Subject: Braking resistor for our drives

We build small hoists and conveyors with variable speed drives. When a motor slows, it feeds energy back to the drive. We need an enclosed braking resistor, mounted on the wall beside the cabinet, that turns this energy into heat. We expect to take 2,000 a year.

The drive sets the electrical side: 60 ohm, within 10% at 20 C, at 780 V DC while braking, with insulation for 1,000 V. One stop puts in up to 5.6 kJ, and there may be a stop every 40 seconds all day, in still air from 0 to 50 C. If the drive's brake transistor fails shorted, the current never stops. The resistor must then open our 230 V AC contactor circuit, which draws under 1 A. It must not do so in normal duty.

It hangs upright on a masonry or steel wall, on four M5 screws at 74 x 330 mm; our walls are already drilled. Please stay within 125 mm wide, 420 mm high and 115 mm off the wall, and under 2.5 kg. Both cables come from below. The power cable has three cores of 2.5 to 6 mm2 and is 8 to 12 mm thick, with an M4 ring lug on its earth core. The signal cable is 4 to 6 mm thick. One fitter must be able to mount and connect it alone with hand tools, and get back to the terminals each year.

People walk past it, so it must be IP20: a 12 mm test finger may not reach anything live. All outer metal must be earthed, and it needs a hot-surface warning that the heat will not spoil.

This is a middle-priced product. We understand that you are a sheet-metal shop with a small kiln, that large press tools are out of the question, and that you have no dipping line.

**Design reasoning**

**What the brief asks of the resistor**

- Mean power is 5,600 J / 40 s = 140 W. I design for 160 W.
- Peak current is 780 / 60 = 13 A, or 10.1 kW, so a full stop lasts about 0.55 s.
- The fault case is the same 10 kW without end.
- For 1,000 V I work to 8 mm clearance and 14 mm creepage.

**Design decisions**

1. **One upright tube carries the heat.** The wire is wound on a ceramic tube and covered with cement 33.2 mm across and 263 mm long. That gives 274 cm2, or 0.58 W/cm2 at 160 W. I estimate a surface of 300 to 340 C. A tube lying across the 125 mm width would have about 95 mm of coat, or 1.6 W/cm2. Matching the upright tube would take three, each with its own end fittings.

2. **The wire must survive one stop on its own heat capacity.** I choose 0.6 mm nichrome at 3.86 ohm/m: 15.6 m gives 60.2 ohm and weighs about 37 g. One stop heats it by 5,600 / (0.037 x 450) = about 340 K. A 0.5 mm wire would be shorter and half as heavy, and would rise about 700 K. A 0.7 mm wire needs some 235 turns, which leaves only 0.3 mm between them. The 0.6 mm wire lies at 1.36 mm pitch with 0.76 mm gaps.

3. **Cement keeps the turns apart.** A bare turn, 90 mm round, grows about 0.4 mm in a pulse, loosens and can slide against the next. The cement fills every gap down to the core and lies 2 mm thick over the wire. It is poured in a sleeve, since there is no dipping line.

4. **Metal and ceramic grow differently, so springs hold them.**
   - Each wire end is welded to an 8 x 0.8 mm band of 430 stainless steel. A bolt on two disc springs draws the band tight, and the springs' 0.3 mm of travel covers the band's extra growth of about 0.2 mm.
   - An M5 rod through the core clamps the steatite end caps. Its coil spring is pressed 3 mm at 68 N/mm, which gives 205 N. I estimate 160 N when hot.
   - Ribs in the bore and a peg on each cap stop the core from turning.

5. **Two brackets carry the element, and only one sets its height.** The top bracket has round holes. The bottom one has slots that allow 3.5 mm each way, because a fired core may vary by 1%, or 2.65 mm. The rod clamps each bracket locally against its cap, so the arms carry only weight. All four nuts can be reached from the front.

6. **The overload switch watches the element, not the cover.** I estimate that the cover nears 110 C at full load in 50 C air. A switch there could not tell a hot day from an overload. Fixed to the element, a 200 C switch would open in normal duty. So a bought 200 C ceramic disc switch stands on two 30 mm stainless spacers behind the element. A black aluminium vane, 34 x 56 mm, faces the coat at 9.5 mm and feeds it heat. I estimate that the vane stays under 180 C in normal duty.

7. **The back plate stays on the wall with both cables connected.** It is 1.5 mm galvanised steel.
   - Open slots at its feet drop over the two lower wall screws, which carry the weight while the fitter steadies the plate and starts the upper two.
   - A shelf bent from the same sheet holds M20 and M12 glands for the two cables.
   - Ceramic terminal blocks stand above the shelf with their screws facing forward. A 4.5 mm bore takes a 6 mm2 core.
   - The supply's earth lug has its own M4 stud.

8. **The cover is one folded sheet that hangs by itself.** It is 1 mm galvanised steel. Top and bottom fold from the front, and their lips tuck inside the sides, where four M5 screws pass through both layers. This avoids welds that would burn the zinc, and separate end plates. A 1.5 mm sheet would add about 0.4 kg and use up the mass limit. The cover slides over four ears with bent noses and rests on the upper two while the fitter starts the screws. A plug-on lead earths it.

9. **Air passes and fingers do not.** The vents are 10.5 mm square, too small for a 12 mm finger. There are 60 in the front, 38 in each side, 40 in the top and 25 in the bottom. The narrowest web is 2.1 mm, over twice the sheet. A lip on the back plate closes the notch at the rear of the top.

10. **The warning outlasts the heat and stays upright.** The sign is a yellow triangle with the hot-surface symbol, ISO 7010 W017, printed in black. Both colours are silicone enamels specified for 200 C, 90 C above my estimate for the cover. Two rivets in the lower corners leave 32 mm between their heads for the symbol. A single rivet in the middle would pierce the symbol, and a knock could turn the sign.

**Making**

- Cover and back plate: turret punch with stock tools, then brake. Threads are pressed-in studs and standoffs.
- Brackets: laser and one bend, with round corners.
- Bands: laser, then formed on a multi-slide, with inside bends of at least one thickness.
- Sign and vane: laser, then paint or anodise. The sign's symbol is screen-printed over the yellow, and the enamels are baked in the kiln.
- Core: extruded cordierite, so one section from end to end.
- Caps and terminal bodies: dry-pressed steatite, with no threads.
- Winding: coiled on the wire bender, with the core as its mandrel.
- Terminal inserts: sawn brass bar, drilled, tapped and nickel plated.
- Mica washers: steel-rule die.
- Rod spring: coiled from stainless wire.
- Bought: switch, glands, rod, disc springs, lugs and fasteners.

**Assembly**

1. Press studs and standoffs into the back plate. Fit the earth parts, glands, spacers, switch and vane.
2. Slide the inserts into the terminal bodies, add their screws and fix both blocks. Wire the switch now, as the element will cover it, and tie its leads to the left bridges.
3. Bolt the bands to the core, wind, weld, pour the cement and bake. Measure the resistance.
4. Add caps, mica washers, brackets and rod. Set the spring to 16 mm and lock its two nuts.
5. Hang the element on its four studs and tighten the flange nuts.
6. Connect the element's two leads and tie the upper one to the right bridges.
7. Rivet the sign to the cover, fit its earth lead, plug that in and screw the cover on.
8. Test resistance, insulation and earth continuity.

**Check against the brief**

| Target | Verdict |
|---|---|
| 60 ohm within 10% | Met by calculation, 60.2 ohm; each element is measured |
| 1,000 V insulation | To be tested; the shortest creepage I find is about 14.5 mm, at the terminals |
| 5.6 kJ every 40 s, 50 C air | To be tested in a heat run |
| Opens the contactor circuit in a fault | Missed so far: the disc switch alone takes an estimated 13 to 26 s and lets the element glow. The overload relay has yet to be worked out, and both have to be tested |
| Stays closed in normal duty | To be tested on masonry and steel |
| M5 screws at 74 x 330 | Met: 5.5 mm slots at 2 x 37 = 74 and 319 + 11 = 330 mm |
| 125 x 420 x 115 mm | Met: 110.5 x 364 x 101.6 over screw and rivet heads |
| Under 2.5 kg | Met: 2.15 kg |
| Cables and earth lug | Met for fit: glands take 7 to 13 and 3 to 6.5 mm; M4 stud. The heat at terminals and glands isn't shown; the heat run must measure it, to set the cables' insulation grade |
| One fitter, hand tools, yearly return to the terminals | To be tested |
| IP20 | Met: largest vent 10.5 mm square |
| Outer metal earthed | Met for plate and cover, by stud and cover lead; the glands are earthed only through the shelf and the painted sign only through its two rivets, both to be tested |
| Hot-surface warning | Met: ISO 7010 W017, in enamels specified for 200 C against the cover's estimated 110 C |
| Middle price | Not costed |
| 2,000 a year | Not shown: winding hours and kiln loads have to be worked out |
| No large press tools, no dipping | Met: the largest dry-pressed part is a 33 mm terminal body, the bands formed on the multi-slide are 51 mm long, and the cement is poured |

Weak spots, of which I accept the second and third:

- The switch is slow against a shorted transistor. I estimate 13 to 26 s, with the element at 720 to 870 C by then. It must be replaced afterwards. Before release, a hand-reset thermal overload relay must be added in the cabinet, in series with the resistor, to open the contactor circuit before the element glows; its DC rating and trip time have to be worked out.
- An insulating wall brings the vane close to its trip point, so the unit is for masonry or steel only.
- The axes of the inner terminal screws pass only 3.4 mm to the side of the coat, so they need a slim key.

The model doesn't yet have the overload relay. It shows the sign without its print.

design.py (build123d, millimetres) builds the pieces and their assembly, and ends with product, the parts list, where each made piece names the folder of its shop programs. Its other words: joins: how the copies of a body hold; after: joints that move first; flexible: thin and springy; order: each copy with the way it comes from, and how far; stands: false if it is held, hung or bolted down; mounted: what a wall, door or bench holds; set: formed after fitting; along: threaded on before the wire is fixed; in_place: wound, tied or threaded where it sits; yearly: how many are made in a year; spec: the ratings, loads, sizes and flows of such a product; harnesses: wires and cables with their ends, holds and runs, cut to length. Part 1 of 2:

FILE: design.py
"""Enclosed braking resistor, 60 ohm, 160 W, IP20: a cemented tubular element on a wall plate, under a vented cover."""
from math import cos, pi, radians, sin, tan

from build123d import *


UP = (Align.CENTER, Align.CENTER, Align.MIN)
DOWN = (Align.CENTER, Align.CENTER, Align.MAX)
SIDES = (-1, 1)
M3, M4, M5 = 3, 4, 5
M4_HOLE, M5_HOLE = 4.5, 5.5
M3_STANDOFF, M5_STANDOFF, STANDOFF_L = 4.2, 7.1, 6  # self-clinching and tapped through
K_FACTOR = 0.38  # every bend's inside radius is the sheet's thickness
DEDUCTION = 4 - pi / 2 * (1 + K_FACTOR)  # of a square bend, in thicknesses

# Cover; heights count from its underside, depths from its front
WIDTH, HEIGHT, DEPTH, COVER_T = 105, 345, 93, 1
FOLD_W, CORNER_GAP = 90, 2.4  # top and bottom hang on the front by this width, between the corner slots
LIP, LIP_GAP = 18, 0.2  # lips of top and bottom, inside the sides
LIP_X = WIDTH / 2 - COVER_T - LIP_GAP
NOTCH_W, NOTCH_Y, NOTCH_CHAMFER = 60, 79.5, 5
REAR_LIP_W, REAR_LIP_Y = 54, 84
REAR_LIP = 6.5  # it passes over the tie rod
STOP_W, STOP_H, STOP_GAP = 8, 3, 0.3  # a finger at each end of that lip stops the cover at its depth
GLAND_NOTCH_Y = 54  # the bottom clears the gland shelf
SCREW_Y, SCREW_EDGE, SCREW_HOLE = 78, 10.5, 6
COVER_SCREW = (M5, 8, 9.5, 2.75, 3)  # thread, length, head across, head high, key
SCREW_ZS = (SCREW_EDGE, HEIGHT - SCREW_EDGE)
VENT, VENT_PITCH, VENT_STAGGER = 10.5, 13.6, 5.2
FRONT_ROWS, FRONT_Z = 20, 65.4
SIDE_ROWS, SIDE_Y, SIDE_Z = 19, 65.5, 66.4
GRID_PITCH, GRID_Y = 12.6, 18
GRID_XS = [c * GRID_PITCH for c in range(-3, 4)]
TOP_ROWS = (6, 5, 6, 6, 6, 5, 6)  # vents in each column; the last of the middle three run over the rear lip's bend
BOTTOM_ROWS = (4, 3, 3, 3, 3, 3, 6)
COVER_STUD = (GRID_XS[0], 72)  # in the bottom, for the cover's earth lead
FRONT_VENTS = [(c * VENT_PITCH, FRONT_Z + (c == 0) * VENT_STAGGER + r * VENT_PITCH) for c in (-1, 0, 1) for r in range(FRONT_ROWS)]
SIDE_VENTS = [(SIDE_Y + c * VENT_PITCH, SIDE_Z + c * VENT_STAGGER + r * VENT_PITCH) for c in (0, 1) for r in range(SIDE_ROWS)]
TOP_VENTS, BOTTOM_VENTS = ([(x, GRID_Y + r * GRID_PITCH) for x, n in zip(GRID_XS, rows) for r in range(n)] for rows in (TOP_ROWS, BOTTOM_ROWS))
LIP_VENT = max(y for _, y in TOP_VENTS) + VENT / 2 - REAR_LIP_Y + DEDUCTION * COVER_T  # how far they reach down the rear lip

# Hot-surface sign
SIGN_W, SIGN_R, SIGN_T, SIGN_Z = 50.5, 3, 0.5, 34
RIVET_HOLE, RIVET_D, RIVET_HEAD, RIVET_CROWN, RIVET_BULB, RIVET_MANDREL = 3.3, 3.2, 6.5, 1.1, 4.6, 2
RIVETS = [(s * 19.5, 22.8) for s in SIDES]  # in the sign's lower corners, clear of its printed symbol

# Back plate
WALL_Y, PLATE_T, PLATE_W, PLATE_TOP = 100, 1.5, 91, 337
PLATE_Y = WALL_Y - PLATE_T
FOOT, FOOT_CHAMFER = 19, 5
FIX_X, FIX_LOW = 37, -11  # open slots for M5 wall screws, ISO 273 medium
FIX_HIGH, FIX_SLOT = 319, 9  # upper pair of the 74 x 330 pattern
FLANGE_X = LIP_X - COVER_T - LIP_GAP
FLANGE, FLANGE_ZS = 14, (44, 301)  # stiffening flanges
EAR_W, EAR_Y, EAR_ROOT_Z = 16, 68, 324  # ears for the cover's screws
EAR_TOP, STOP_Y = HEIGHT - 1.6, DEPTH + STOP_GAP  # the loose cover hangs on the upper ears and leans on the lower ones' heels
LEAD_IN, LEAD_ANGLE = 8, 20  # the ears' noses are bent inward
EAR_TIP = EAR_Y - LEAD_IN
FLANGE_PATCHES = [(EAR_TIP, WALL_Y, SCREW_EDGE - EAR_W / 2, SCREW_EDGE + EAR_W / 2),  # y from, to, z from, to
                  (WALL_Y - FLANGE, WALL_Y, *FLANGE_ZS),
                  (EAR_TIP, WALL_Y, EAR_ROOT_Z, PLATE_TOP),
                  (EAR_TIP, SCREW_Y + EAR_W / 2, PLATE_TOP, EAR_TOP),
                  (STOP_Y, WALL_Y, 0, SCREW_EDGE)]
SHELF_W, SHELF_Y, SHELF_Z, RELIEF = 56, 56, 6, 2  # gland shelf, bent up between the feet
RELIEF_Z = SHELF_Z + 3 * PLATE_T
GUARD_W, GUARD_Y = 76, REAR_LIP_Y + STOP_GAP  # lip that closes the top's notch and meets the cover's stops
GUARD_Z = PLATE_TOP - 3 * PLATE_T
GLANDS, GLAND_PLAY = {12: (-19, 82), 20: (15, 70)}, 0.3  # EN 62444 M12 for the switch's cable, M20 for 0.6/1 kV 3 x 2.5 mm2
BRIDGE_L, BRIDGE_W, BRIDGE_H, BRIDGE_X, BRIDGE_ZS = 22, 5, 4, 36.5, (145, 190, 235)  # for the leads' ties
FORK_Z = 117  # where the switch's two leads part
SLACK = (-40, 18, 15)  # where the cover's earth lead loops
EARTH_X, EARTH_Z = 32, 26  # M4 studs: right for the supply's DIN 46234 earth lug, left for the cover's lead

# Element: from band to band lie 15.6 m of 0.6 nickel-chromium, at 3.86 ohm a metre
AXIS_Y = 41
CORE_D, CORE_BORE, CORE_L = 28, 18.5, 265
RIB_W, RIB_H, RIB_PLAY = 4, 2.5, 0.4  # two ribs along the bore key the core to its caps
WIRE, TURNS, COAT_T, COAT_L, BULGE_L, BOND_LINE = 0.6, 171, 2, 263, 17, 0.04
BED_FLANK = 42.5  # cement reaches the core between all turns; the wire's round bed is drawn as a vee
BAND_W, BAND_T, BAND_SPAN, BAND_OPEN = 8, 0.8, 246, 15  # the ring ends 15 degrees each side of its lugs
BAND_GAP, CLAMP_X = 2.5, 21  # a bolt draws the lugs together; the gap takes 2% of scatter in the fired core
TAIL_RISE = 5.5  # from its weld on the band's middle line, the wire runs this far inward in half a turn
WIRE_R = (CORE_D + WIRE) / 2
WIRE_PITCH = (BAND_SPAN - 2 * TAIL_RISE) / (TURNS + 1.5)
WIRE_END = [(180, WIRE_R + BAND_T, 2 * TAIL_RISE), (180, WIRE_R + BAND_T / 2, WIRE_PITCH)]  # degrees, radius, pitch: on the band, then down to the core
WIRE_START = (0, WIRE_R + BAND_T, -BAND_SPAN / 2)
BAND_DROP = CORE_D / 2 * sin(radians(BAND_OPEN)) - BAND_GAP / 2
BAND_KNEE = CORE_D / 2 * cos(radians(BAND_OPEN)) + BAND_DROP * tan(radians(BAND_OPEN))
LUG_X, LUG_END, LUG_HOLE, LUG_R, LUG_WINDOW = 32, 4.5, 4.2, 2, 10  # the longer lug takes a DIN 46234 M4 ring lug
CAP_D, CAP_H, SPIGOT_D, SPIGOT_H, CAP_CHAMFER = 32, 10, 17.7, 6, 0.8
PEG_D, PEG_H, PEG_Y = 5, 3, 11.5  # keys each cap to its bracket
MICA_D, MICA_T = 16, 0.5
COIL_WIRE, COIL_D, COIL_TURNS, COIL_FREE, COIL_L = 2, 10, 4, 19, 16  # the rod's spring, of hard-drawn wire: 200 N cold, 160 N hot

# Brackets; their studs lie beside the element above and under it below, in a nut driver's reach
BRACKET_T, TOP_SEAT = 2, 327
CORE_Z = TOP_SEAT - MICA_T - CAP_H - CORE_L / 2
BOTTOM_SEAT = 2 * CORE_Z - TOP_SEAT
REACH, NOSE_R, CORNER_R = PLATE_Y - AXIS_Y, 12, 3
TOP_W, TOP_SHOULDER, TOP_LEG = 62, 46, 16
TOP_STUDS = [(s * 24, -8.5) for s in SIDES]
BOTTOM_W, BOTTOM_NECK, BOTTOM_LEG = 42, 8, 27
BOTTOM_STUDS, BOTTOM_SLOT = [(s * 14, -17.5) for s in SIDES], 11  # slots take the fired core's scatter
STUDS = [(x, TOP_SEAT + z) for x, z in TOP_STUDS] + [(x, BOTTOM_SEAT + z) for x, z in BOTTOM_STUDS]

# Pillar terminals bored for up to 10 mm2, IEC 60999: the switch's block on the left, the braking circuit's on the right
BLOCK_X, BLOCK_Z, BLOCK_W, BLOCK_L, BLOCK_H, BLOCK_R = 30, 75, 33, 30, 30, 2
POLE_X, TUNNEL_Z, TUNNEL_PLAY, WELL = 10, 8, 0.25, 5
BLOCK_FIX, BLOCK_SEAT, BLOCK_HOLE, TROUGH, TROUGH_R = 5, 8, 3.6, 8, 0.5
RECESS_D, RECESS_H = 5, 5  # over the standoffs
INSERT_W, INSERT_H, INSERT_L, INSERT_BORE, INSERT_MOUTH, BORE_Z, CLAMP_Y = 8, 10, 16, 4.5, 6, 4, 4
BLOCK_SCREWS = [(s * BLOCK_X, BLOCK_Z + e * BLOCK_FIX) for s in SIDES for e in SIDES]

# Half-inch ceramic disc switch with IEC 61210 tabs, behind a black vane that faces the winding's hottest part
SWITCH_Z, SWITCH_PITCH, SWITCH_LONG, SWITCH_EAR, SWITCH_HOLE = 262, 24, 32, 0.9, 3.4
SWITCH_CAP, SWITCH_CAP_H, SWITCH_BODY, SWITCH_BODY_H = 16.2, 4.5, 15, 13
SWITCH_TAB_X, SWITCH_TOP = 6, 22
SPACER_D, SPACER_L = 5, 30  # stainless, so that the wall draws little heat from the vane
SPACERS = [(s * SWITCH_PITCH / 2, SWITCH_Z) for s in SIDES]
SWITCH_Y = PLATE_Y - SPACER_L - SWITCH_EAR
VANE_W, VANE_L, VANE_T = 34, 56, 0.5

# Glands and inner fasteners
SIGNAL_GLAND, POWER_GLAND = (12, 6, 14, 4.6, 19, 6.5), (20, 7, 24, 5.8, 24, 13)  # thread, its length, flats, hexagon high, height, bore
SIGNAL_LOCKNUT, POWER_LOCKNUT = (12, 15, 2.8), (20, 24, 3)  # thread, flats, height
ROD_L, STUD_L, EARTH_STUD_L = 325, 10, 15
BAND_BOLT = (M4, 12, 7, 2.8)  # thread, length, head across, head high
M3_LONG, M3_SHORT, M3_HEAD, SET_SCREW_L = 10, 6, (5.6, 2.4), 10
M4_AF, NUT_H, FLANGE_NUT_H, FLANGE_NUT_D = 7, 3.2, 4.6, 10
M5_AF, ROD_NUT_H, CAP_NUT_H, CAP_NUT_DEPTH = 8, 4.7, 7, 5.2  # the rod is screwed home in its cap nut
WASHER_T, SPRING_T, ROD_WASHER_T, M3_SPRING_T, M3_WASHER_T = 0.8, 0.9, 1, 1, 0.5
WASHER, SPRING, ROD_WASHER, M3_SPRING, M3_WASHER = (9, 4.3), (7.6, 4.1), (10, 5.3), (5.6, 3.1), (7, 3.2)  # outside, bore
CONICAL_T = 1  # pressed flat from 1.3
DISC_D, DISC_BORE, DISC_T, DISC_H = 8, 4.2, 0.4, 0.45  # pressed from 0.6; a pair follows the hot band's 0.2 of growth
TAB_W, TAB_T, TAB_X, TAB_H = 6.3, 0.8, 7, 10  # IEC 61210
RING_D, RING_HOLE, RING_T, RING_L, BARREL_D, BARREL_BORE, BARREL_L = 8, 4.3, 0.8, 12, 4, 2.3, 5  # DIN 46234 4-2.5
CONDUCTOR = 1.5  # room for a ferrule under its screw


def folded(t, *corners):
    """Section of a bent sheet, from its outside corners taken anticlockwise."""
    with BuildSketch() as section:
        with BuildLine():
            FilletPolyline(*corners, radius=2 * t)
            offset(amount=t, side=Side.LEFT)
        make_face()
    return section.sketch


def patch(u0, u1, v0, v1, mode=Mode.ADD):
    """Adds a rectangle between two limits each way to the open sketch."""
    with Locations((u0, v0)):
        Rectangle(u1 - u0, v1 - v0, align=Align.MIN, mode=mode)


def make_cover():
    x, n, root = WIDTH / 2, NOTCH_W / 2, 2 * CORNER_GAP
    with BuildPart() as cover:
        with BuildSketch(Plane.XZ.offset(-CORNER_GAP)):  # top and bottom with their lips
            add(folded(COVER_T, (LIP_X, HEIGHT - LIP), (LIP_X, HEIGHT), (-LIP_X, HEIGHT), (-LIP_X, HEIGHT - LIP)))
            add(folded(COVER_T, (-LIP_X, LIP), (-LIP_X, 0), (LIP_X, 0), (LIP_X, LIP)))
        extrude(amount=DEPTH - CORNER_GAP, dir=(0, 1, 0))
        with BuildSketch(Plane.XY.offset(HEIGHT)):  # the top's notch, chamfered at its mouth
            patch(-n, n, NOTCH_Y, DEPTH)
            with Locations((0, DEPTH - NOTCH_CHAMFER / 2)):
                Trapezoid(NOTCH_W + 2 * NOTCH_CHAMFER, NOTCH_CHAMFER, 45, rotation=180)
        extrude(amount=-COVER_T, mode=Mode.SUBTRACT)
        with BuildSketch(Plane.YZ):  # rear lip
            add(folded(COVER_T, (REAR_LIP_Y, HEIGHT - REAR_LIP - STOP_H), (REAR_LIP_Y, HEIGHT), (NOTCH_Y, HEIGHT)))
        extrude(amount=REAR_LIP_W / 2, both=True)
        with Locations((0, REAR_LIP_Y - COVER_T / 2, HEIGHT - REAR_LIP)):
            Box(REAR_LIP_W - 2 * STOP_W, COVER_T, STOP_H, align=DOWN, mode=Mode.SUBTRACT)
        with BuildSketch(Plane.YZ):  # folds to the front
            add(folded(COVER_T, (root, HEIGHT), (0, HEIGHT), (0, 0), (root, 0)))
        extrude(amount=FOLD_W / 2, both=True)
        with BuildSketch(Plane.XY.offset(HEIGHT / 2)):  # front and sides
            add(folded(COVER_T, (-x, DEPTH), (-x, 0), (x, 0), (x, DEPTH)))
        extrude(amount=HEIGHT / 2 - CORNER_GAP, both=True)
        with BuildSketch(Plane.XZ):
            with Locations(FRONT_VENTS):
                Rectangle(VENT, VENT)
            with Locations(RIVETS):
                Circle(RIVET_HOLE / 2)
        extrude(amount=-COVER_T, mode=Mode.SUBTRACT)
        with BuildSketch(Plane.YZ):  # the right side is like the left
            with Locations(SIDE_VENTS):
                Rectangle(VENT, VENT)
            with Locations([(SCREW_Y, z) for z in SCREW_ZS]):
                Circle(SCREW_HOLE / 2)
        extrude(amount=x, both=True, mode=Mode.SUBTRACT)
        with BuildSketch(Plane.XY.offset(HEIGHT)):
            with Locations(TOP_VENTS):
                Rectangle(VENT, VENT)
        extrude(amount=-LIP_VENT, mode=Mode.SUBTRACT)
        with BuildSketch():
            with Locations(BOTTOM_VENTS):
                Rectangle(VENT, VENT)
            with Locations(COVER_STUD):
                Circle(M4 / 2)
            patch(-n, n, GLAND_NOTCH_Y, DEPTH)
        extrude(amount=COVER_T, mode=Mode.SUBTRACT)
    return cover.part


def make_sign():
    with BuildPart() as sign:
        with BuildSketch():
            RegularPolygon((SIGN_W / 2 - SIGN_R) / cos(radians(30)), 3, rotation=90)
            offset(amount=SIGN_R)
            with Locations([(x, z - SIGN_Z) for x, z in RIVETS]):
                Circle(RIVET_HOLE / 2, mode=Mode.SUBTRACT)
        extrude(amount=SIGN_T)
    return sign.part


def make_back_plate():
    x, gap, top_gap, mitre = PLATE_W / 2, SHELF_W / 2 + RELIEF, GUARD_W / 2 + RELIEF, PLATE_T * tan(radians(45 / 2))
    nose = (FLANGE_X - LEAD_IN * sin(radians(LEAD_ANGLE)), EAR_Y - LEAD_IN * cos(radians(LEAD_ANGLE)))
    with BuildPart() as flange:
        with BuildSketch():
            add(folded(PLATE_T, nose, (FLANGE_X, EAR_Y), (FLANGE_X, WALL_Y), (x - PLATE_T, WALL_Y)))
        extrude(amount=HEIGHT, dir=(0, 0, 1))
        with BuildSketch(Plane.YZ):
            for limits in FLANGE_PATCHES:
                patch(*limits)
            with Locations([(SCREW_Y, z) for z in SCREW_ZS]):
                Circle(M5_STANDOFF / 2, mode=Mode.SUBTRACT)
        extrude(amount=FLANGE_X, mode=Mode.INTERSECT)
    with BuildPart() as plate:
        with BuildSketch(Plane.XZ.offset(-WALL_Y)) as face:
            patch(-x, x, -FOOT, PLATE_TOP)
            chamfer(face.vertices().group_by(Axis.Y)[0], FOOT_CHAMFER)
            patch(-gap, gap, -FOOT, RELIEF_Z, Mode.SUBTRACT)
            patch(-top_gap, top_gap, GUARD_Z, PLATE_TOP, Mode.SUBTRACT)
            for s in SIDES:
                SlotCenterPoint((s * FIX_X, -FOOT), (s * FIX_X, FIX_LOW), M5_HOLE, mode=Mode.SUBTRACT)
                with Locations((s * FIX_X, FIX_HIGH)):
                    SlotOverall(FIX_SLOT, M5_HOLE, rotation=90, mode=Mode.SUBTRACT)
            with Locations(STUDS + [(s * EARTH_X, EARTH_Z) for s in SIDES]):
                Circle(M4 / 2, mode=Mode.SUBTRACT)
            with Locations(SPACERS):
                Circle(M3 / 2, mode=Mode.SUBTRACT)
            with Locations(BLOCK_SCREWS):
                Circle(M3_STANDOFF / 2, mode=Mode.SUBTRACT)
        extrude(amount=PLATE_T)
        add([flange.part, flange.part.mirror(Plane.YZ)])
        with BuildSketch(Plane.YZ):  # finger guard
            add(folded(PLATE_T, (WALL_Y, GUARD_Z), (WALL_Y, PLATE_TOP), (GUARD_Y, PLATE_TOP)))
        extrude(amount=GUARD_W / 2, both=True)
        with BuildSketch(Plane.YZ):  # gland shelf
            add(folded(PLATE_T, (SHELF_Y, SHELF_Z), (WALL_Y, SHELF_Z), (WALL_Y, RELIEF_Z)))
        extrude(amount=SHELF_W / 2, both=True)
        for d, place in GLANDS.items():
            with Locations((*place, SHELF_Z)):
                Cylinder((d + GLAND_PLAY) / 2, PLATE_T, align=UP, mode=Mode.SUBTRACT)
        for y, grow, mode in ((PLATE_Y, mitre, Mode.ADD), (WALL_Y, -mitre, Mode.SUBTRACT)):  # tie bridges
            with BuildSketch(*[Plane.YZ.offset(s * BRIDGE_X) for s in SIDES]):
                with Locations([(y - BRIDGE_H / 2, z) for z in BRIDGE_ZS]):
                    Trapezoid(BRIDGE_L + grow, BRIDGE_H, 45, rotation=90)
            extrude(amount=BRIDGE_W / 2, both=True, mode=mode)
    return plate.part


def arm(width):
    """A bracket's arm from above, with holes for the rod and the cap's peg."""
    with BuildSketch() as outline:
        Circle(NOSE_R)
        patch(-width / 2, width / 2, TOP_SHOULDER, REACH)
        Polygon((NOSE_R, 0), (width / 2, TOP_SHOULDER), (-width / 2, TOP_SHOULDER), (-NOSE_R, 0), align=None)
        with Locations((0, 0), (0, PEG_Y)):
            Circle(M5_HOLE / 2, mode=Mode.SUBTRACT)
    return outline.sketch


def make_top_bracket():
    with BuildPart() as bracket:
        with BuildSketch(Plane.YZ):
            add(folded(BRACKET_T, (REACH, -TOP_LEG), (REACH, BRACKET_T), (-NOSE_R, BRACKET_T)))
        extrude(amount=TOP_W / 2, both=True)
        extrude(arm(TOP_W), amount=TOP_LEG, both=True, mode=Mode.INTERSECT)
        fillet(bracket.edges().filter_by(Axis.Y).group_by(Axis.Z)[0], CORNER_R)
        with BuildSketch(Plane.XZ.offset(-REACH)):
            with Locations(TOP_STUDS):
                Circle(M4_HOLE / 2)
        extrude(amount=BRACKET_T, mode=Mode.SUBTRACT)
    return bracket.part


def bottom_pad():
    """The bottom bracket's slotted pad from the front, about its seat."""
    with BuildSketch() as pad:
        patch(-BOTTOM_W / 2, BOTTOM_W / 2, -BOTTOM_LEG, -BOTTOM_NECK)
        fillet(pad.vertices(), CORNER_R)
        with Locations(BOTTOM_STUDS):
            SlotOverall(BOTTOM_SLOT, M4_HOLE, rotation=90, mode=Mode.SUBTRACT)
    return pad.sketch


def make_bottom_bracket():
    with BuildPart() as bracket:
        with BuildSketch(Plane.YZ):
            add(folded(BRACKET_T, (REACH, -BOTTOM_NECK), (REACH, 0), (-NOSE_R, 0)))
        extrude(amount=NOSE_R, both=True)
        extrude(arm(2 * NOSE_R), amount=BOTTOM_NECK, both=True, mode=Mode.INTERSECT)
        extrude(Plane.XZ.offset(-REACH) * bottom_pad(), amount=BRACKET_T)
    return bracket.part


def make_sensing_vane():
    with BuildPart() as vane:
        with BuildSketch():
            RectangleRounded(VANE_W, VANE_L, CORNER_R)
            with GridLocations(SWITCH_PITCH, 0, 2, 1):
                Circle(SWITCH_HOLE / 2, mode=Mode.SUBTRACT)
        extrude(amount=VANE_T)
    return vane.part


def ring(outside, bore, height):
    with BuildPart() as part:
        Cylinder(outside / 2, height, align=UP)
        Hole(bore / 2)
    return part.part


def ribs(play=0):
    """Adds the section of the core's two ribs to the open sketch."""
    with PolarLocations(CORE_BORE / 2, 2):
        RectangleRounded(2 * (RIB_H + play), RIB_W + 2 * play, RIB_W / 4 + play)


def make_ceramic_core():
    with BuildPart() as core:
        with BuildSketch():
            Circle(CORE_D / 2)
            Circle(CORE_BORE / 2, mode=Mode.SUBTRACT)
            ribs()
        extrude(amount=CORE_L / 2, both=True)
    return core.part


def wire_turns():
    """The wire's centre line, from band to band."""
    turns, here, angle = [], Vector(WIRE_START), 90
    for arc, r, pitch in WIRE_END + TURNS * [(360, WIRE_R, WIRE_PITCH)] + [(180, WIRE_R, WIRE_PITCH)] + WIRE_END[::-1]:
        centre = Location(here - Vector(r, 0).rotate(Axis.Z, angle), angle)
        turns.append(centre * Edge.make_helix(pitch, pitch * arc / 360, r))
        here, angle = turns[-1] @ 1, angle + arc
    return turns


def wound(profile, turns):
    """A section swept along the wire; its x points away from the core."""
    with BuildPart() as winding:
        with BuildSketch(Plane(WIRE_START, x_dir=(0, 1, 0), z_dir=turns[0] % 0)):
            add(profile)
        sweep(path=turns, is_frenet=True, clean=False)
    return winding.part


def make_resistor_winding():
    quarters = [ThreePointArc(*[turn @ ((k + i) / 8) for i in range(3)]).edge() for turn in wire_turns() for k in (0, 2, 4, 6)]
    return wound(Circle(WIRE / 2), quarters)


def make_cement_coat():
    crest, root = WIRE / 2 / sin(radians(BED_FLANK)), (BOND_LINE - WIRE) / 2
    half = (crest - root) * tan(radians(BED_FLANK))
    bed = wound(Polygon((crest, 0), (root, half), (root, -half), align=None), wire_turns())
    with BuildPart() as coat:
        Cylinder(CORE_D / 2 + WIRE + COAT_T, COAT_L)
        with Locations([(0, 0, s * (COAT_L - BULGE_L) / 2) for s in SIDES]):  # it bulges over the wire's ends
            Cylinder(CORE_D / 2 + BAND_T + WIRE + COAT_T, BULGE_L)
        Hole(CORE_D / 2 + BOND_LINE)
        with Locations([(0, 0, s * BAND_SPAN / 2) for s in SIDES]):
            Cylinder(CORE_D / 2 + BAND_T + BOND_LINE, BAND_W, mode=Mode.SUBTRACT)
            with Locations((CORE_D / 2, 0)):
                Box(LUG_WINDOW, LUG_WINDOW, BAND_W, mode=Mode.SUBTRACT)
        add(bed, clean=False, mode=Mode.SUBTRACT)
    return coat.part


def make_terminal_band():
    with BuildPart() as band:
        for side, hole in ((Plane.XY, CLAMP_X), (Plane.XY.rotated((180, 0, 0)), LUG_X)):
            with BuildSketch(side):
                with BuildLine():
                    half = CenterArc((0, 0), CORE_D / 2, 180, BAND_OPEN - 180)
                    FilletPolyline(half @ 1, (BAND_KNEE, BAND_GAP / 2), (hole + LUG_END, BAND_GAP / 2), radius=2 * BAND_T)
                    offset(amount=BAND_T, side=Side.LEFT)
                make_face()
            extrude(amount=BAND_W / 2, both=True)
            fillet(band.edges().filter_by(Axis.Y).group_by(Axis.X)[-1], LUG_R)
        with Locations([Location((x, 0, 0), (90, 0, 0)) for x in (CLAMP_X, LUG_X)]):
            Hole(LUG_HOLE / 2)
    return band.part


def make_centring_cap():
    with BuildPart() as cap:
        Cylinder(CAP_D / 2, CAP_H, align=UP)
        Cylinder(SPIGOT_D / 2, SPIGOT_H, align=DOWN)
        with Locations((0, PEG_Y, CAP_H)):
            Cylinder(PEG_D / 2, PEG_H, align=UP)
        rims = cap.edges().filter_by(GeomType.CIRCLE)
        chamfer(rims.group_by(SortBy.RADIUS)[-1] + rims.group_by(Axis.Z)[0] + rims.group_by(Axis.Z)[-1], CAP_CHAMFER)
        with BuildSketch():
            ribs(RIB_PLAY)
        extrude(amount=-SPIGOT_H, mode=Mode.SUBTRACT)
        Hole(M5_HOLE / 2)
    return cap.part


def make_rod_spring():
    return ring(COIL_D, COIL_D - 2 * COIL_WIRE, COIL_L)


def make_mica_washer():
    return ring(MICA_D, M5_HOLE, MICA_T)


def make_terminal_body():
    with BuildPart() as body:
        Box(BLOCK_W, BLOCK_L, BLOCK_H, align=UP)
        fillet(body.edges().filter_by(Axis.Y), BLOCK_R)
        with BuildSketch(Plane.XZ):
            with Locations((0, BLOCK_SEAT)):  # trough between the poles, for the fixing screws
                RectangleRounded(TROUGH, BLOCK_H, TROUGH_R, align=(Align.CENTER, Align.MIN))
            with Locations([(s * POLE_X, TUNNEL_Z + INSERT_H / 2 + TUNNEL_PLAY) for s in SIDES]):
                RectangleRounded(INSERT_W + 2 * TUNNEL_PLAY, INSERT_H + 2 * TUNNEL_PLAY, TUNNEL_PLAY)
        extrude(amount=BLOCK_L / 2, both=True, mode=Mode.SUBTRACT)
        with Locations([(s * POLE_X, e * CLAMP_Y, TUNNEL_Z + INSERT_H) for s in SIDES for e in SIDES]):  # the screws trap the inserts
            Cylinder(WELL / 2, BLOCK_H, align=UP, mode=Mode.SUBTRACT)
        with Locations([(0, e * BLOCK_FIX) for e in SIDES]):
            Hole(BLOCK_HOLE / 2)
            Cylinder(RECESS_D / 2, RECESS_H, align=UP, mode=Mode.SUBTRACT)
    return body.part


def make_terminal_insert():
    with BuildPart() as insert:
        Box(INSERT_W, INSERT_L, INSERT_H, align=UP)
        with Locations([Location((0, -e * INSERT_L / 2, BORE_Z), (e * 90, 0, 0)) for e in SIDES]):
            CounterSinkHole(INSERT_BORE / 2, INSERT_MOUTH / 2, counter_sink_angle=90)
        with Locations([(0, e * CLAMP_Y, BORE_Z) for e in SIDES]):
            Cylinder(M4 / 2, INSERT_H, align=UP, mode=Mode.SUBTRACT)
    return insert.part


def make_screw(d, length, head, height, key=None):
    """Button head with a hexagon socket, or pan head with a cross recess."""
    with BuildPart() as screw:
        Cylinder(head / 2, height, align=UP)
        fillet(screw.edges().sort_by(Axis.Z)[-1], height * (0.85 if key else 0.5))
        Cylinder(d / 2, length, align=DOWN)
        with BuildSketch(Plane.XY.offset(height)):
            if key:
                RegularPolygon(key / 2, 6, major_radius=False)
            else:
                Rectangle(d, d / 4)
                Rectangle(d / 4, d)
        extrude(amount=-0.6 * height, mode=Mode.SUBTRACT)
    return screw.part


def make_set_screw(d, length):
    with BuildPart() as screw:
        Cylinder(d / 2, length, align=DOWN)
        with BuildSketch():
            RegularPolygon(d / 4, 6, major_radius=False)
        extrude(amount=-d / 2, mode=Mode.SUBTRACT)
    return screw.part


def make_bolt(d, length, flats, height):
    with BuildPart() as bolt:
        with BuildSketch():
            RegularPolygon(flats / 2, 6, major_radius=False)
        extrude(amount=height)
        Cylinder(d / 2, length, align=DOWN)
    return bolt.part


def make_stud(d, length, align=UP):
    with BuildPart() as stud:
        Cylinder(d / 2, length, align=align)
    return stud.part


def make_nut(d, flats, height, flange=None, depth=None):
    with BuildPart() as nut:
        with BuildSketch():
            RegularPolygon(flats / 2, 6, major_radius=False)
        extrude(amount=height)
        if flange:
            Cylinder(flange / 2, WASHER_T, align=UP)
        Cylinder(d / 2, depth or height, align=UP, mode=Mode.SUBTRACT)
    return nut.part


def make_disc_spring():
    with BuildPart() as disc:
        with BuildSketch(Plane.XZ):
            Polygon((DISC_D / 2, 0), (DISC_D / 2, DISC_T), (DISC_BORE / 2, DISC_H), (DISC_BORE / 2, DISC_H - DISC_T), align=None)
        revolve(axis=Axis.Z)
    return disc.part


def make_earth_tab():
    with BuildPart() as tab:
        with BuildSketch(Plane.XZ):
            add(folded(TAB_T, (0, 0), (TAB_X + TAB_T / 2, 0), (TAB_X + TAB_T / 2, TAB_H)))
        extrude(amount=TAB_W / 2, both=True)
        chamfer(tab.edges().group_by(Axis.Z)[-1].filter_by(Axis.X), 1)
        Cylinder(RING_D / 2, TAB_T, align=UP)
        Hole(RING_HOLE / 2)
    return tab.part


def make_ring_lug():
    with BuildPart() as lug:
        with BuildSketch():
            Circle(RING_D / 2)
            patch(0, RING_L, -BARREL_D / 2, BARREL_D / 2)
            Circle(RING_HOLE / 2, mode=Mode.SUBTRACT)
        extrude(amount=RING_T)
        with BuildSketch(Plane.YZ.offset(RING_L)):  # barrel, as crimped
            with Locations((0, BARREL_D / 2)):
                RectangleRounded(BARREL_D, BARREL_D, RING_T)
                Circle(BARREL_BORE / 2, mode=Mode.SUBTRACT)
        extrude(amount=-BARREL_L)
    return lug.part


def make_rivet():
    r, bore, back = RIVET_D / 2, RIVET_MANDREL / 2, -SIGN_T - COVER_T
    with BuildPart() as rivet:
        with BuildSketch(Plane.XZ):
            with BuildLine():  # as set, with the mandrel broken off inside
                Polyline((RIVET_HEAD / 2, 0), (r, 0), (r, back), (RIVET_BULB / 2, back), (r, back - RIVET_D), (0, back - RIVET_D),
                         (0, 0), (bore, 0), (bore, RIVET_CROWN))
                TangentArc((bore, RIVET_CROWN), (RIVET_HEAD / 2, 0), tangent=(1, 0))
            make_face()
        revolve(axis=Axis.Z)
    return rivet.part


def make_gland(d, length, flats, hexagon, height, bore):  # body, seal and dome nut as one solid
    with BuildPart() as gland:
        Cylinder(0.48 * flats, height, align=UP)
        fillet(gland.edges().sort_by(Axis.Z)[-1], flats / 5)
        with BuildSketch(Plane.XY, Plane.XY.offset(1.5 * hexagon)):  # body and dome nut
            RegularPolygon(flats / 2, 6, major_radius=False)
        extrude(amount=hexagon)
        Cylinder(d / 2, length, align=DOWN)
        Hole(bore / 2)
    return gland.part


def make_switch_body():
    with BuildPart() as body:
        with Locations((0, 0, 0.6)):
            Cylinder(SWITCH_BODY / 2 - 0.4, SWITCH_BODY_H - 0.6, align=UP)
        with Locations((0, 0, SWITCH_CAP_H)):
            Cylinder(SWITCH_BODY / 2, SWITCH_BODY_H - SWITCH_CAP_H, align=UP)
        fillet(body.edges().group_by(Axis.Z)[-1], 0.4)
        with Locations((0, 0, SWITCH_BODY_H)):
            Box(1.6, SWITCH_BODY - 2, 3)  # the rib between the tabs
    return body.part


def make_switch_cap():
    with BuildPart() as cap:
        Cylinder(SWITCH_CAP / 2, 1.5, align=UP)
        fillet(cap.edges().group_by(Axis.Z)[0], 0.5)
        Cylinder(SWITCH_BODY / 2 + 0.2, SWITCH_CAP_H, align=UP)  # the collar, crimped on the body
        with Locations((0, 0, 0.6)):
            Cylinder(SWITCH_BODY / 2 - 0.4, SWITCH_CAP_H, align=UP, mode=Mode.SUBTRACT)
    return cap.part


def make_switch_bracket():
    a, b, c = SWITCH_CAP / 2 + 0.3, SWITCH_CAP / 2 + 1.1, SWITCH_LONG / 2
    with BuildPart() as bracket:
        with BuildSketch(Plane.XZ):  # seen from the side: the ring lies on the brim, the ears step down to the vane
            Polygon((0, 1.5), (a, 1.5), (b, 0), (c, 0), (c, SWITCH_EAR), (b + 0.3, SWITCH_EAR), (a + 0.3, 2.3), (0, 2.3), align=None)
            mirror(about=Plane.YZ)
        extrude(amount=c, both=True)
        with BuildSketch():
            with BuildSketch(mode=Mode.PRIVATE) as rounds:
                Circle(SWITCH_CAP / 2 + 1.6)
                with GridLocations(SWITCH_PITCH, 0, 2, 1):
                    Circle((SWITCH_LONG - SWITCH_PITCH) / 2)
            make_hull(rounds.sketch.edges())
            Circle(SWITCH_BODY / 2 + 0.35, mode=Mode.SUBTRACT)
            with GridLocations(SWITCH_PITCH, 0, 2, 1):
                Circle(SWITCH_HOLE / 2, mode=Mode.SUBTRACT)
        extrude(amount=SWITCH_CAP_H, mode=Mode.INTERSECT)
    return bracket.part


def make_switch_tabs():
    with BuildPart() as tabs:
        for s in SIDES:
            with Locations((s * 3.9, 0, SWITCH_BODY_H)):
                Box(5, TAB_W, TAB_T, align=UP)
            with Locations((s * 3.4, 0, SWITCH_BODY_H)):
                Cylinder(1.5, 1.5, align=UP)  # rivet
            with Locations((s * SWITCH_TAB_X, 0, SWITCH_BODY_H)):
                Box(TAB_T, TAB_W, SWITCH_TOP - SWITCH_BODY_H, align=UP)
            with Locations(Location((s * SWITCH_TAB_X, 0, SWITCH_TOP - 4), (0, 90, 0))):
                Cylinder(0.9, 3, mode=Mode.SUBTRACT)  # the receptacle snaps in this hole
        chamfer(tabs.edges().group_by(Axis.Z)[-1].filter_by(Axis.X), 1)
    return tabs.part


def at(x, y, z):
    """A point of the product; the cover's underside lies FOOT above the floor."""
    return [x, y, z + FOOT]


def upright(x, y, z):
    return Location(at(x, y, z))


def hanging(x, y, z):
    return Location(at(x, y, z), (0, 180, 0))


def forward(x, y, z):
    return Location(at(x, y, z), (90, 0, 0))


def backward(x, y, z):
    return Location(at(x, y, z), (-90, 0, 0))


def copies(name, *numbers):
    return [f"{name}-{n}" for n in numbers]


def put(names, way, travel):
    return {"put": names, "from": way, "travel": travel}


def thread(d, pitch, start, end, male=False):
    return {"male": male, "d": d, "pitch": pitch, "from": start, "to": end}

BAND_ZS = [CORE_Z + s * BAND_SPAN / 2 for s in SIDES]
LUG_FACE = BAND_GAP / 2 + BAND_T
RING_SEATS = [*[forward(LUG_X, AXIS_Y - LUG_FACE, z) * Rot(0, 0, -s * 90) for s, z in zip(SIDES, BAND_ZS)], upright(*COVER_STUD, COVER_T) * Rot(0, 0, -90)]
POLE_XS = [s * BLOCK_X + e * POLE_X for s in SIDES for e in SIDES]

if __name__ == "__main__":
    band, cap, mica, body, insert = make_terminal_band(), make_centring_cap(), make_mica_washer(), make_terminal_body(), make_terminal_insert()
    stud, nut, flange_nut = make_stud(M4, STUD_L), make_nut(M4, M4_AF, NUT_H), make_nut(M4, M4_AF, FLANGE_NUT_H, FLANGE_NUT_D)
    m3_screw, m3_washer, m3_standoff = make_screw(M3, M3_LONG, *M3_HEAD), ring(*M3_WASHER, M3_WASHER_T), ring(M3_STANDOFF, M3, STANDOFF_L)
    bolt, disc, washer = make_bolt(*BAND_BOLT), make_disc_spring(), ring(*WASHER, WASHER_T)
    element, switch = upright(0, AXIS_Y, CORE_Z), backward(0, SWITCH_Y, SWITCH_Z)
    poles = [forward(x, PLATE_Y - TUNNEL_Z, BLOCK_Z) for x in POLE_XS]
    clamp_z = BORE_Z - INSERT_BORE / 2 + CONDUCTOR + SET_SCREW_L
    *live_seats, cover_seat = [seat * Pos(0, 0, RING_T) for seat in RING_SEATS]
    earth_seats = [forward(EARTH_X, PLATE_Y - FLANGE_NUT_H, EARTH_Z), forward(-EARTH_X, PLATE_Y - TAB_T, EARTH_Z), cover_seat]
    block_seats = [forward(x, PLATE_Y - BLOCK_SEAT, z) for x, z in BLOCK_SCREWS]
    vane_seats = [forward(x, SWITCH_Y - VANE_T, z) for x, z in SPACERS]
    spring_seat = hanging(0, AXIS_Y, BOTTOM_SEAT - BRACKET_T)
    assembly = Compound(children=[
        upright(0, 0, 0) * make_back_plate(),  # Back plate-1
        upright(0, 0, 0) * make_cover(),  # Cover-1
        forward(0, 0, SIGN_Z) * make_sign(),  # Sign-1
        *[forward(x, -SIGN_T, z) * make_rivet() for x, z in RIVETS],  # Blind rivet
        *[Location(at(s * WIDTH / 2, SCREW_Y, z), (0, s * 90, 0)) * make_screw(*COVER_SCREW) for s in SIDES for z in SCREW_ZS],  # Cover screw
        element * make_ceramic_core(),  # Ceramic core-1
        element * make_resistor_winding(),  # Resistor winding-1
        element * make_cement_coat(),  # Cement coat-1
        *[upright(0, AXIS_Y, z) * band for z in BAND_ZS],  # Terminal band
        *[backward(CLAMP_X, AXIS_Y + LUG_FACE, z) * disc for z in BAND_ZS],  # Disc spring
        *[forward(CLAMP_X, AXIS_Y - LUG_FACE, z) * disc for z in BAND_ZS],  # Disc spring
        *[backward(CLAMP_X, AXIS_Y + LUG_FACE + DISC_H, z) * bolt for z in BAND_ZS],  # Band bolt
        *[forward(CLAMP_X, AXIS_Y - LUG_FACE - DISC_H, z) * nut for z in BAND_ZS],  # Band nut
        *[backward(LUG_X, AXIS_Y - BAND_GAP / 2, z) * bolt for z in BAND_ZS],  # Band bolt
        *[seat * make_ring_lug() for seat in RING_SEATS],  # Ring lug
        *[seat * washer for seat in live_seats],  # Band washer
        *[seat * Pos(0, 0, WASHER_T) * ring(*WASHER, CONICAL_T) for seat in live_seats],  # Conical washer
        *[seat * Pos(0, 0, WASHER_T + CONICAL_T) * nut for seat in live_seats],  # Band nut
        forward(-EARTH_X, PLATE_Y, EARTH_Z) * Rot(0, 0, 180) * make_earth_tab(),  # Earth tab-1
        *[seat * washer for seat in earth_seats],  # Washer
        *[seat * Pos(0, 0, WASHER_T) * ring(*SPRING, SPRING_T) for seat in earth_seats],  # Spring washer
        *[seat * Pos(0, 0, WASHER_T + SPRING_T) * nut for seat in earth_seats],  # Nut
        hanging(0, AXIS_Y, CORE_Z - CORE_L / 2) * cap,  # Centring cap-1
        upright(0, AXIS_Y, CORE_Z + CORE_L / 2) * cap,  # Centring cap-2
        upright(0, AXIS_Y, BOTTOM_SEAT) * mica,  # Mica washer-1
        hanging(0, AXIS_Y, TOP_SEAT) * mica,  # Mica washer-2
        upright(0, AXIS_Y, BOTTOM_SEAT) * make_bottom_bracket(),  # Bottom bracket-1
        upright(0, AXIS_Y, TOP_SEAT) * make_top_bracket(),  # Top bracket-1
        upright(0, AXIS_Y, TOP_SEAT + BRACKET_T + CAP_NUT_DEPTH) * make_stud(M5, ROD_L, DOWN),  # Tie rod-1
        upright(0, AXIS_Y, TOP_SEAT + BRACKET_T) * make_nut(M5, M5_AF, CAP_NUT_H, depth=CAP_NUT_DEPTH),  # Rod cap nut-1
        spring_seat * make_rod_spring(),  # Rod spring-1
        spring_seat * Pos(0, 0, COIL_L) * ring(*ROD_WASHER, ROD_WASHER_T),  # Rod washer-1
        *[spring_seat * Pos(0, 0, COIL_L + ROD_WASHER_T + n * ROD_NUT_H) * make_nut(M5, M5_AF, ROD_NUT_H) for n in (0, 1)],  # Rod nut
        *[forward(x, WALL_Y, z) * stud for x, z in STUDS],  # Clinch stud
        forward(-EARTH_X, WALL_Y, EARTH_Z) * stud,  # Bonding stud-1
        upright(*COVER_STUD, 0) * stud,  # Bonding stud-2
        forward(EARTH_X, WALL_Y, EARTH_Z) * make_stud(M4, EARTH_STUD_L),  # Earth stud-1
        *[Location(at(s * FLANGE_X, SCREW_Y, z), (0, -s * 90, 0)) * ring(M5_STANDOFF, M5, STANDOFF_L) for s in SIDES for z in SCREW_ZS],  # Ear standoff
        *[forward(x, WALL_Y, z) * m3_standoff for x, z in BLOCK_SCREWS],  # Standoff
        *[forward(x, PLATE_Y - BRACKET_T, z) * flange_nut for x, z in STUDS],  # Flange nut
        forward(EARTH_X, PLATE_Y, EARTH_Z) * flange_nut,  # Flange nut-5
        *[forward(s * BLOCK_X, PLATE_Y, BLOCK_Z) * body for s in SIDES],  # Terminal body
        *[pole * insert for pole in poles],  # Terminal insert
        *[pole * Pos(0, e * CLAMP_Y, clamp_z) * make_set_screw(M4, SET_SCREW_L) for pole in poles for e in SIDES],  # Terminal screw
        *[seat * m3_washer for seat in block_seats],  # Fibre washer
        *[seat * Pos(0, 0, M3_WASHER_T) * m3_washer for seat in block_seats],  # Wave washer
        *[seat * Pos(0, 0, 2 * M3_WASHER_T) * m3_screw for seat in block_seats],  # Block screw
        *[forward(x, WALL_Y, z) * make_stud(M3, STUD_L) for x, z in SPACERS],  # Spacer stud
        *[forward(x, PLATE_Y, z) * ring(SPACER_D, M3, SPACER_L) for x, z in SPACERS],  # Switch spacer
        switch * make_switch_cap(),  # Thermostat cap-1
        switch * Rot(0, 0, 90) * make_switch_body(),  # Thermostat body-1
        switch * make_switch_bracket(),  # Thermostat bracket-1
        switch * Rot(0, 0, 90) * make_switch_tabs(),  # Thermostat tabs-1
        forward(0, SWITCH_Y, SWITCH_Z) * make_sensing_vane(),  # Sensing vane-1
        *[seat * ring(*M3_SPRING, M3_SPRING_T) for seat in vane_seats],  # Small spring washer
        *[seat * Pos(0, 0, M3_SPRING_T) * make_screw(M3, M3_SHORT, *M3_HEAD) for seat in vane_seats],  # Switch screw
        hanging(*GLANDS[12], SHELF_Z) * make_gland(*SIGNAL_GLAND),  # Signal gland-1
        upright(*GLANDS[12], SHELF_Z + PLATE_T) * make_nut(*SIGNAL_LOCKNUT),  # Signal locknut-1
        hanging(*GLANDS[20], SHELF_Z) * make_gland(*POWER_GLAND),  # Cable gland-1
        upright(*GLANDS[20], SHELF_Z + PLATE_T) * make_nut(*POWER_LOCKNUT),  # Gland locknut-1
    ])

FRONT, BACK, ABOVE, BELOW, LEFT, RIGHT = [0, -1, 0], [0, 1, 0], [0, 0, 1], [0, 0, -1], [-1, 0, 0], [1, 0, 0]
STEEL, STEATITE, ALUMINIUM = "galvanised steel DX51D", "ceramic steatite", "aluminium 5052-H32"
A2 = {"material": "stainless steel 304", "finish": "stainless steel"}
HOT_SPRING = {"material": "stainless spring steel 1.4568", "finish": "stainless steel"}
THERMOSTAT = "ceramic bimetal disc thermostat, 200 C, opens when hot, 10 A"  # at full load in 50 C air the vane stays under 180 C
OHMS, WATTS, VOLTS = 60, 160, 780
AMPS = round((WATTS / OHMS) ** 0.5, 2)  # the rms of 13 A pulses
POLE_ENDS = [{"on": f"Terminal insert-{n}", "by": "ferrule", "at": at(x, PLATE_Y - TUNNEL_Z - BORE_Z, BLOCK_Z + INSERT_L / 2), "out": ABOVE} for n, x in enumerate(POLE_XS, 1)]
RING_ENDS = [{"on": name, "drawn": f"Ring lug-{n}", "by": "ring M4", "at": list((seat * Pos(RING_L, 0, BARREL_D / 2)).position), "out": list(seat.x_axis.direction)}
             for n, (name, seat) in enumerate(zip(copies("Band bolt", 3, 4) + ["Bonding stud-2"], RING_SEATS), 1)]
TAB_ENDS = [{"on": "Thermostat tabs-1", "by": "flag 6.3", "at": at(0, SWITCH_Y + SWITCH_TOP - 4, SWITCH_Z + s * SWITCH_TAB_X), "out": BACK, "exit": LEFT} for s in SIDES]
EARTH_PLUG = {"on": "Earth tab-1", "by": "spade 6.3", "at": at(-EARTH_X - TAB_X, PLATE_Y - TAB_H, EARTH_Z), "out": FRONT}
CLINCHED = copies("Clinch stud", 1, 2, 3, 4) + copies("Standoff", 1, 2, 3, 4) + copies("Spacer stud", 1, 2) + ["Earth stud-1", "Bonding stud-1"]
LEFT_TIES, RIGHT_TIES = ({f"tie{n}": {"tie": "Back plate-1", "at": at(s * BRIDGE_X, PLATE_Y - BRIDGE_H - 2, z), "along": ABOVE} for n, z in enumerate(BRIDGE_ZS, 1)} for s in SIDES)

product = {
    "name": "Enclosed braking resistor, 60 ohm, 160 W",
    "yearly": 2000,
    "pieces": {
        "Cover": {"folder": "cover", "material": STEEL, "finish": "#ababab zinc steel"},
        "Sign": {"folder": "sign", "material": ALUMINIUM, "finish": "#e3d800 paint"},  # silicone enamel, with ISO 7010 W017 printed in black
        "Back plate": {"folder": "back_plate", "material": STEEL, "finish": "zinc steel"},
        "Top bracket": {"folder": "top_bracket", "material": STEEL, "finish": "zinc steel"},
        "Bottom bracket": {"folder": "bottom_bracket", "material": STEEL, "finish": "zinc steel"},
        "Ceramic core": {"folder": "core", "material": "ceramic C410", "finish": "white ceramic"},
        "Resistor winding": {"folder": "winding", "material": "nichrome", "finish": "stainless steel", "flexible": True},
        "Cement coat": {"folder": "cement_coat", "material": "cement", "finish": "black ceramic"},  # a refractory grade
        "Terminal band": {"folder": "terminal_band", "material": "stainless steel 430", "finish": "stainless steel"},
        "Centring cap": {"folder": "centring_cap", "material": STEATITE, "finish": "white ceramic"},
        "Mica washer": {"folder": "mica_washer", "material": "mica sheet", "finish": "mica"},
        "Terminal body": {"folder": "terminal_body", "material": STEATITE, "finish": "white ceramic"},
        "Terminal insert": {"folder": "terminal_insert", "material": "brass C360", "finish": "nickel-plated"},
        "Sensing vane": {"folder": "sensing_vane", "material": ALUMINIUM, "finish": "black anodised aluminium"},
        "Rod spring": {"folder": "rod_spring", **A2},
        "Blind rivet": {"bought": "ISO 15977 blind rivet 3.2 x 6, dome head", "material": "aluminium", "finish": "aluminium", "grams": 0.3, "set": True},
        "Cover screw": {"bought": "ISO7380 M5x8", "finish": "zinc steel"},
        "Band bolt": {"bought": "ISO4017 M4x12", **A2},
        "Band nut": {"bought": "ISO4032 M4", **A2},
        "Band washer": {"bought": "ISO7089 M4", **A2},
        "Conical washer": {"bought": "conical spring washer M4, DIN 6796, 4.3 x 9 x 1, stainless", **HOT_SPRING, "grams": 0.4},
        "Disc spring": {"bought": "disc spring DIN 2093 A, 8 x 4.2 x 0.4, stainless, 190 N", **HOT_SPRING, "grams": 0.11, "flexible": True},
        "Terminal screw": {"bought": "ISO4026 M4x10"},
        "Block screw": {"bought": "ISO7045 M3x10"},
        "Switch screw": {"bought": "ISO7045 M3x6", **A2},
        "Nut": {"bought": "ISO4032 M4"},
        "Washer": {"bought": "ISO7089 M4"},
        "Spring washer": {"bought": "spring lock washer M4, DIN 127 B, 4.1 x 7.6 x 0.9", "material": "zinc steel", "finish": "zinc steel", "grams": 0.2},
        "Fibre washer": {"bought": "fibre washer M3, 3.2 x 7 x 0.5", "material": "vulcanised fibre", "finish": "red", "grams": 0.02},
        "Ring lug": {"bought": "ring lug M4, 1.5 to 2.5 mm2, DIN 46234, bare, nickel plated", "material": "copper", "finish": "nickel-plated", "grams": 0.7},
        "Wave washer": {"bought": "DIN137 M3"},
        "Small spring washer": {"bought": "spring lock washer M3, DIN 7980, square section, 3.1 x 5.6 x 1", **A2, "grams": 0.1},
        "Earth tab": {"bought": "quick-connect tab 6.3 x 0.8, bent 90 degrees, M4 hole", "material": "tinned brass", "finish": "tin", "grams": 0.8},
        "Tie rod": {"bought": f"ROD M5x{ROD_L}", "material": "stainless steel 430", "finish": "stainless steel"},
        "Rod nut": {"bought": "ISO4032 M5"},
        "Rod washer": {"bought": "ISO7089 M5"},
        "Rod cap nut": {"bought": "low cap nut M5, DIN 917", "material": "zinc steel", "finish": "zinc steel", "grams": 2.2,
                        "threads": [thread(M5, 0.8, [0, 0, 0], [0, 0, CAP_NUT_DEPTH])]},
        "Switch spacer": {"bought": "round standoff M3 x 30, 5 across, tapped through, stainless", **A2, "grams": 3.3,
                          "threads": [thread(M3, 0.5, [0, 0, 0], [0, 0, SPACER_L])]},
        "Spacer stud": {"bought": "STUD M3x10"},
        "Clinch stud": {"bought": "STUD M4x10"},
        "Bonding stud": {"bought": "STUD M4x10"},
        "Earth stud": {"bought": "STUD M4x15"},
        "Standoff": {"bought": "STANDOFF M3x6"},
        "Ear standoff": {"bought": "STANDOFF M5x6"},
        "Flange nut": {"bought": "serrated flange nut M4, class 8, zinc plated", "material": "steel, class 8", "finish": "zinc steel", "grams": 1.46,
                       "threads": [thread(M4, 0.7, [0, 0, 0], [0, 0, FLANGE_NUT_H])]},
        "Thermostat cap": {"bought": THERMOSTAT, "material": "aluminium", "finish": "aluminium", "grams": 0.8},
        "Thermostat bracket": {"bought": THERMOSTAT, "material": "stainless steel", "finish": "stainless steel", "grams": 1.5},
        "Thermostat body": {"bought": THERMOSTAT, "material": "steatite ceramic", "finish": "white ceramic", "grams": 4.2},
        "Thermostat tabs": {"bought": THERMOSTAT, "material": "nickel-plated steel", "finish": "nickel", "grams": 1.4},
        "Cable gland": {"bought": "brass cable gland M20 x 1.5, cable 7 to 13 mm, IP68", "material": "brass", "finish": "nickel-plated", "grams": 47.1,
                        "threads": [thread(20, 1.5, [0, 0, 0], [0, 0, -POWER_GLAND[1]], male=True)]},
        "Gland locknut": {"bought": "brass locknut M20 x 1.5", "material": "brass", "finish": "nickel-plated", "grams": 3.6,
                          "threads": [thread(20, 1.5, [0, 0, 0], [0, 0, POWER_LOCKNUT[2]])]},
        "Signal gland": {"bought": "brass cable gland M12 x 1.5, cable 3 to 6.5 mm, IP68", "material": "brass", "finish": "nickel-plated", "grams": 14.8,
                         "threads": [thread(12, 1.5, [0, 0, 0], [0, 0, -SIGNAL_GLAND[1]], male=True)]},
        "Signal locknut": {"bought": "brass locknut M12 x 1.5", "material": "brass", "finish": "nickel-plated", "grams": 1.5,
                           "threads": [thread(12, 1.5, [0, 0, 0], [0, 0, SIGNAL_LOCKNUT[2]])]},
    },
    "joins": [
        *[[name, "Back plate-1", "press"] for name in CLINCHED + copies("Ear standoff", 1, 2, 3, 4)],
        ["Bonding stud-2", "Cover-1", "press"],
        *[[band, "Ceramic core-1", "clamp"] for band in copies("Terminal band", 1, 2)],
        *[["Resistor winding-1", band, "weld"] for band in copies("Terminal band", 1, 2)],  # each wire end is spot welded where it laps its band
        *[["Cement coat-1", under, "glue"] for under in ("Ceramic core-1", "Resistor winding-1", *copies("Terminal band", 1, 2))],
    ],
    "order": [
        {"put": ["Back plate-1"]},
        put(CLINCHED, BACK, 20),
        put(copies("Ear standoff", 1, 2), LEFT, 10),
        put(copies("Ear standoff", 3, 4), RIGHT, 10),
        put(["Flange nut-5", "Earth tab-1"], FRONT, 40),
        *[put(copies(name, 1, 2), FRONT, 40) for name in ("Washer", "Spring washer", "Nut")],  # the installer's lug goes under the right washer
        put(["Cable gland-1", "Signal gland-1"], BELOW, 30),
        put(["Gland locknut-1", "Signal locknut-1"], ABOVE, 10),
        put(copies("Switch spacer", 1, 2), FRONT, 15),
        put(["Thermostat cap-1", "Thermostat body-1", "Thermostat bracket-1", "Thermostat tabs-1"], FRONT, 30),
        put(["Sensing vane-1"], FRONT, 10),
        *[put(copies(name, 1, 2), FRONT, 15) for name in ("Small spring washer", "Switch screw")],
        *[step for n in (1, 2) for step in (
            {"group": f"block {n}", "steps": [
                {"put": [f"Terminal body-{n}"]},
                put(copies("Terminal insert", 2 * n - 1, 2 * n), ABOVE, 30),
                put(copies("Terminal screw", *range(4 * n - 3, 4 * n + 1)), FRONT, 20)]},
            put([f"@block {n}"], FRONT, 80))],
        *[put(copies(name, 1, 2, 3, 4), FRONT, 30) for name in ("Fibre washer", "Wave washer", "Block screw")],
        {"group": "element", "steps": [
            {"put": ["Ceramic core-1"]},
            put(["Terminal band-1"], BELOW, 20),
            put(["Terminal band-2"], ABOVE, 20),
            *[put(copies(name, 1, 2), BACK, 30) for name in ("Disc spring", "Band bolt")],
            *[put(names, FRONT, 30) for names in (copies("Disc spring", 3, 4), copies("Band nut", 1, 2))],
            {"put": ["Resistor winding-1"], "in_place": "wound"},
            {"put": ["Cement coat-1"], "in_place": "poured"},  # and baked
            *[put([name], BELOW, 60) for name in ("Centring cap-1", "Mica washer-1", "Bottom bracket-1")],
            *[put([name], ABOVE, 40) for name in ("Centring cap-2", "Mica washer-2", "Top bracket-1")],
            {"group": "rod", "steps": [{"put": ["Tie rod-1"]}, put(["Rod cap nut-1"], ABOVE, 10)]},
            put(["@rod"], ABOVE, ROD_L + 10),
            *[put([name], BELOW, 40) for name in ("Rod spring-1", "Rod washer-1", "Rod nut-1", "Rod nut-2")],  # the second nut locks the first
            put(copies("Band bolt", 3, 4), BACK, 20)]},
        put(["@element"], FRONT, 80),
        put(copies("Flange nut", 1, 2, 3, 4), FRONT, WALL_Y),
        *[put(copies(name, 1, 2), FRONT, 20) for name in ("Ring lug", "Band washer", "Conical washer")],
        put(copies("Band nut", 3, 4), FRONT, 20),
        {"group": "cover", "steps": [
            {"put": ["Cover-1"]},
            put(["Bonding stud-2"], BELOW, 15),
            *[put(names, FRONT, 10) for names in (["Sign-1"], copies("Blind rivet", 1, 2))],
            *[put([name], ABOVE, 15) for name in ("Ring lug-3", "Washer-3", "Spring washer-3", "Nut-3")]]},
        put(["@cover"], FRONT, DEPTH),
        put(copies("Cover screw", 1, 2), LEFT, 15),
        put(copies("Cover screw", 3, 4), RIGHT, 15),
    ],
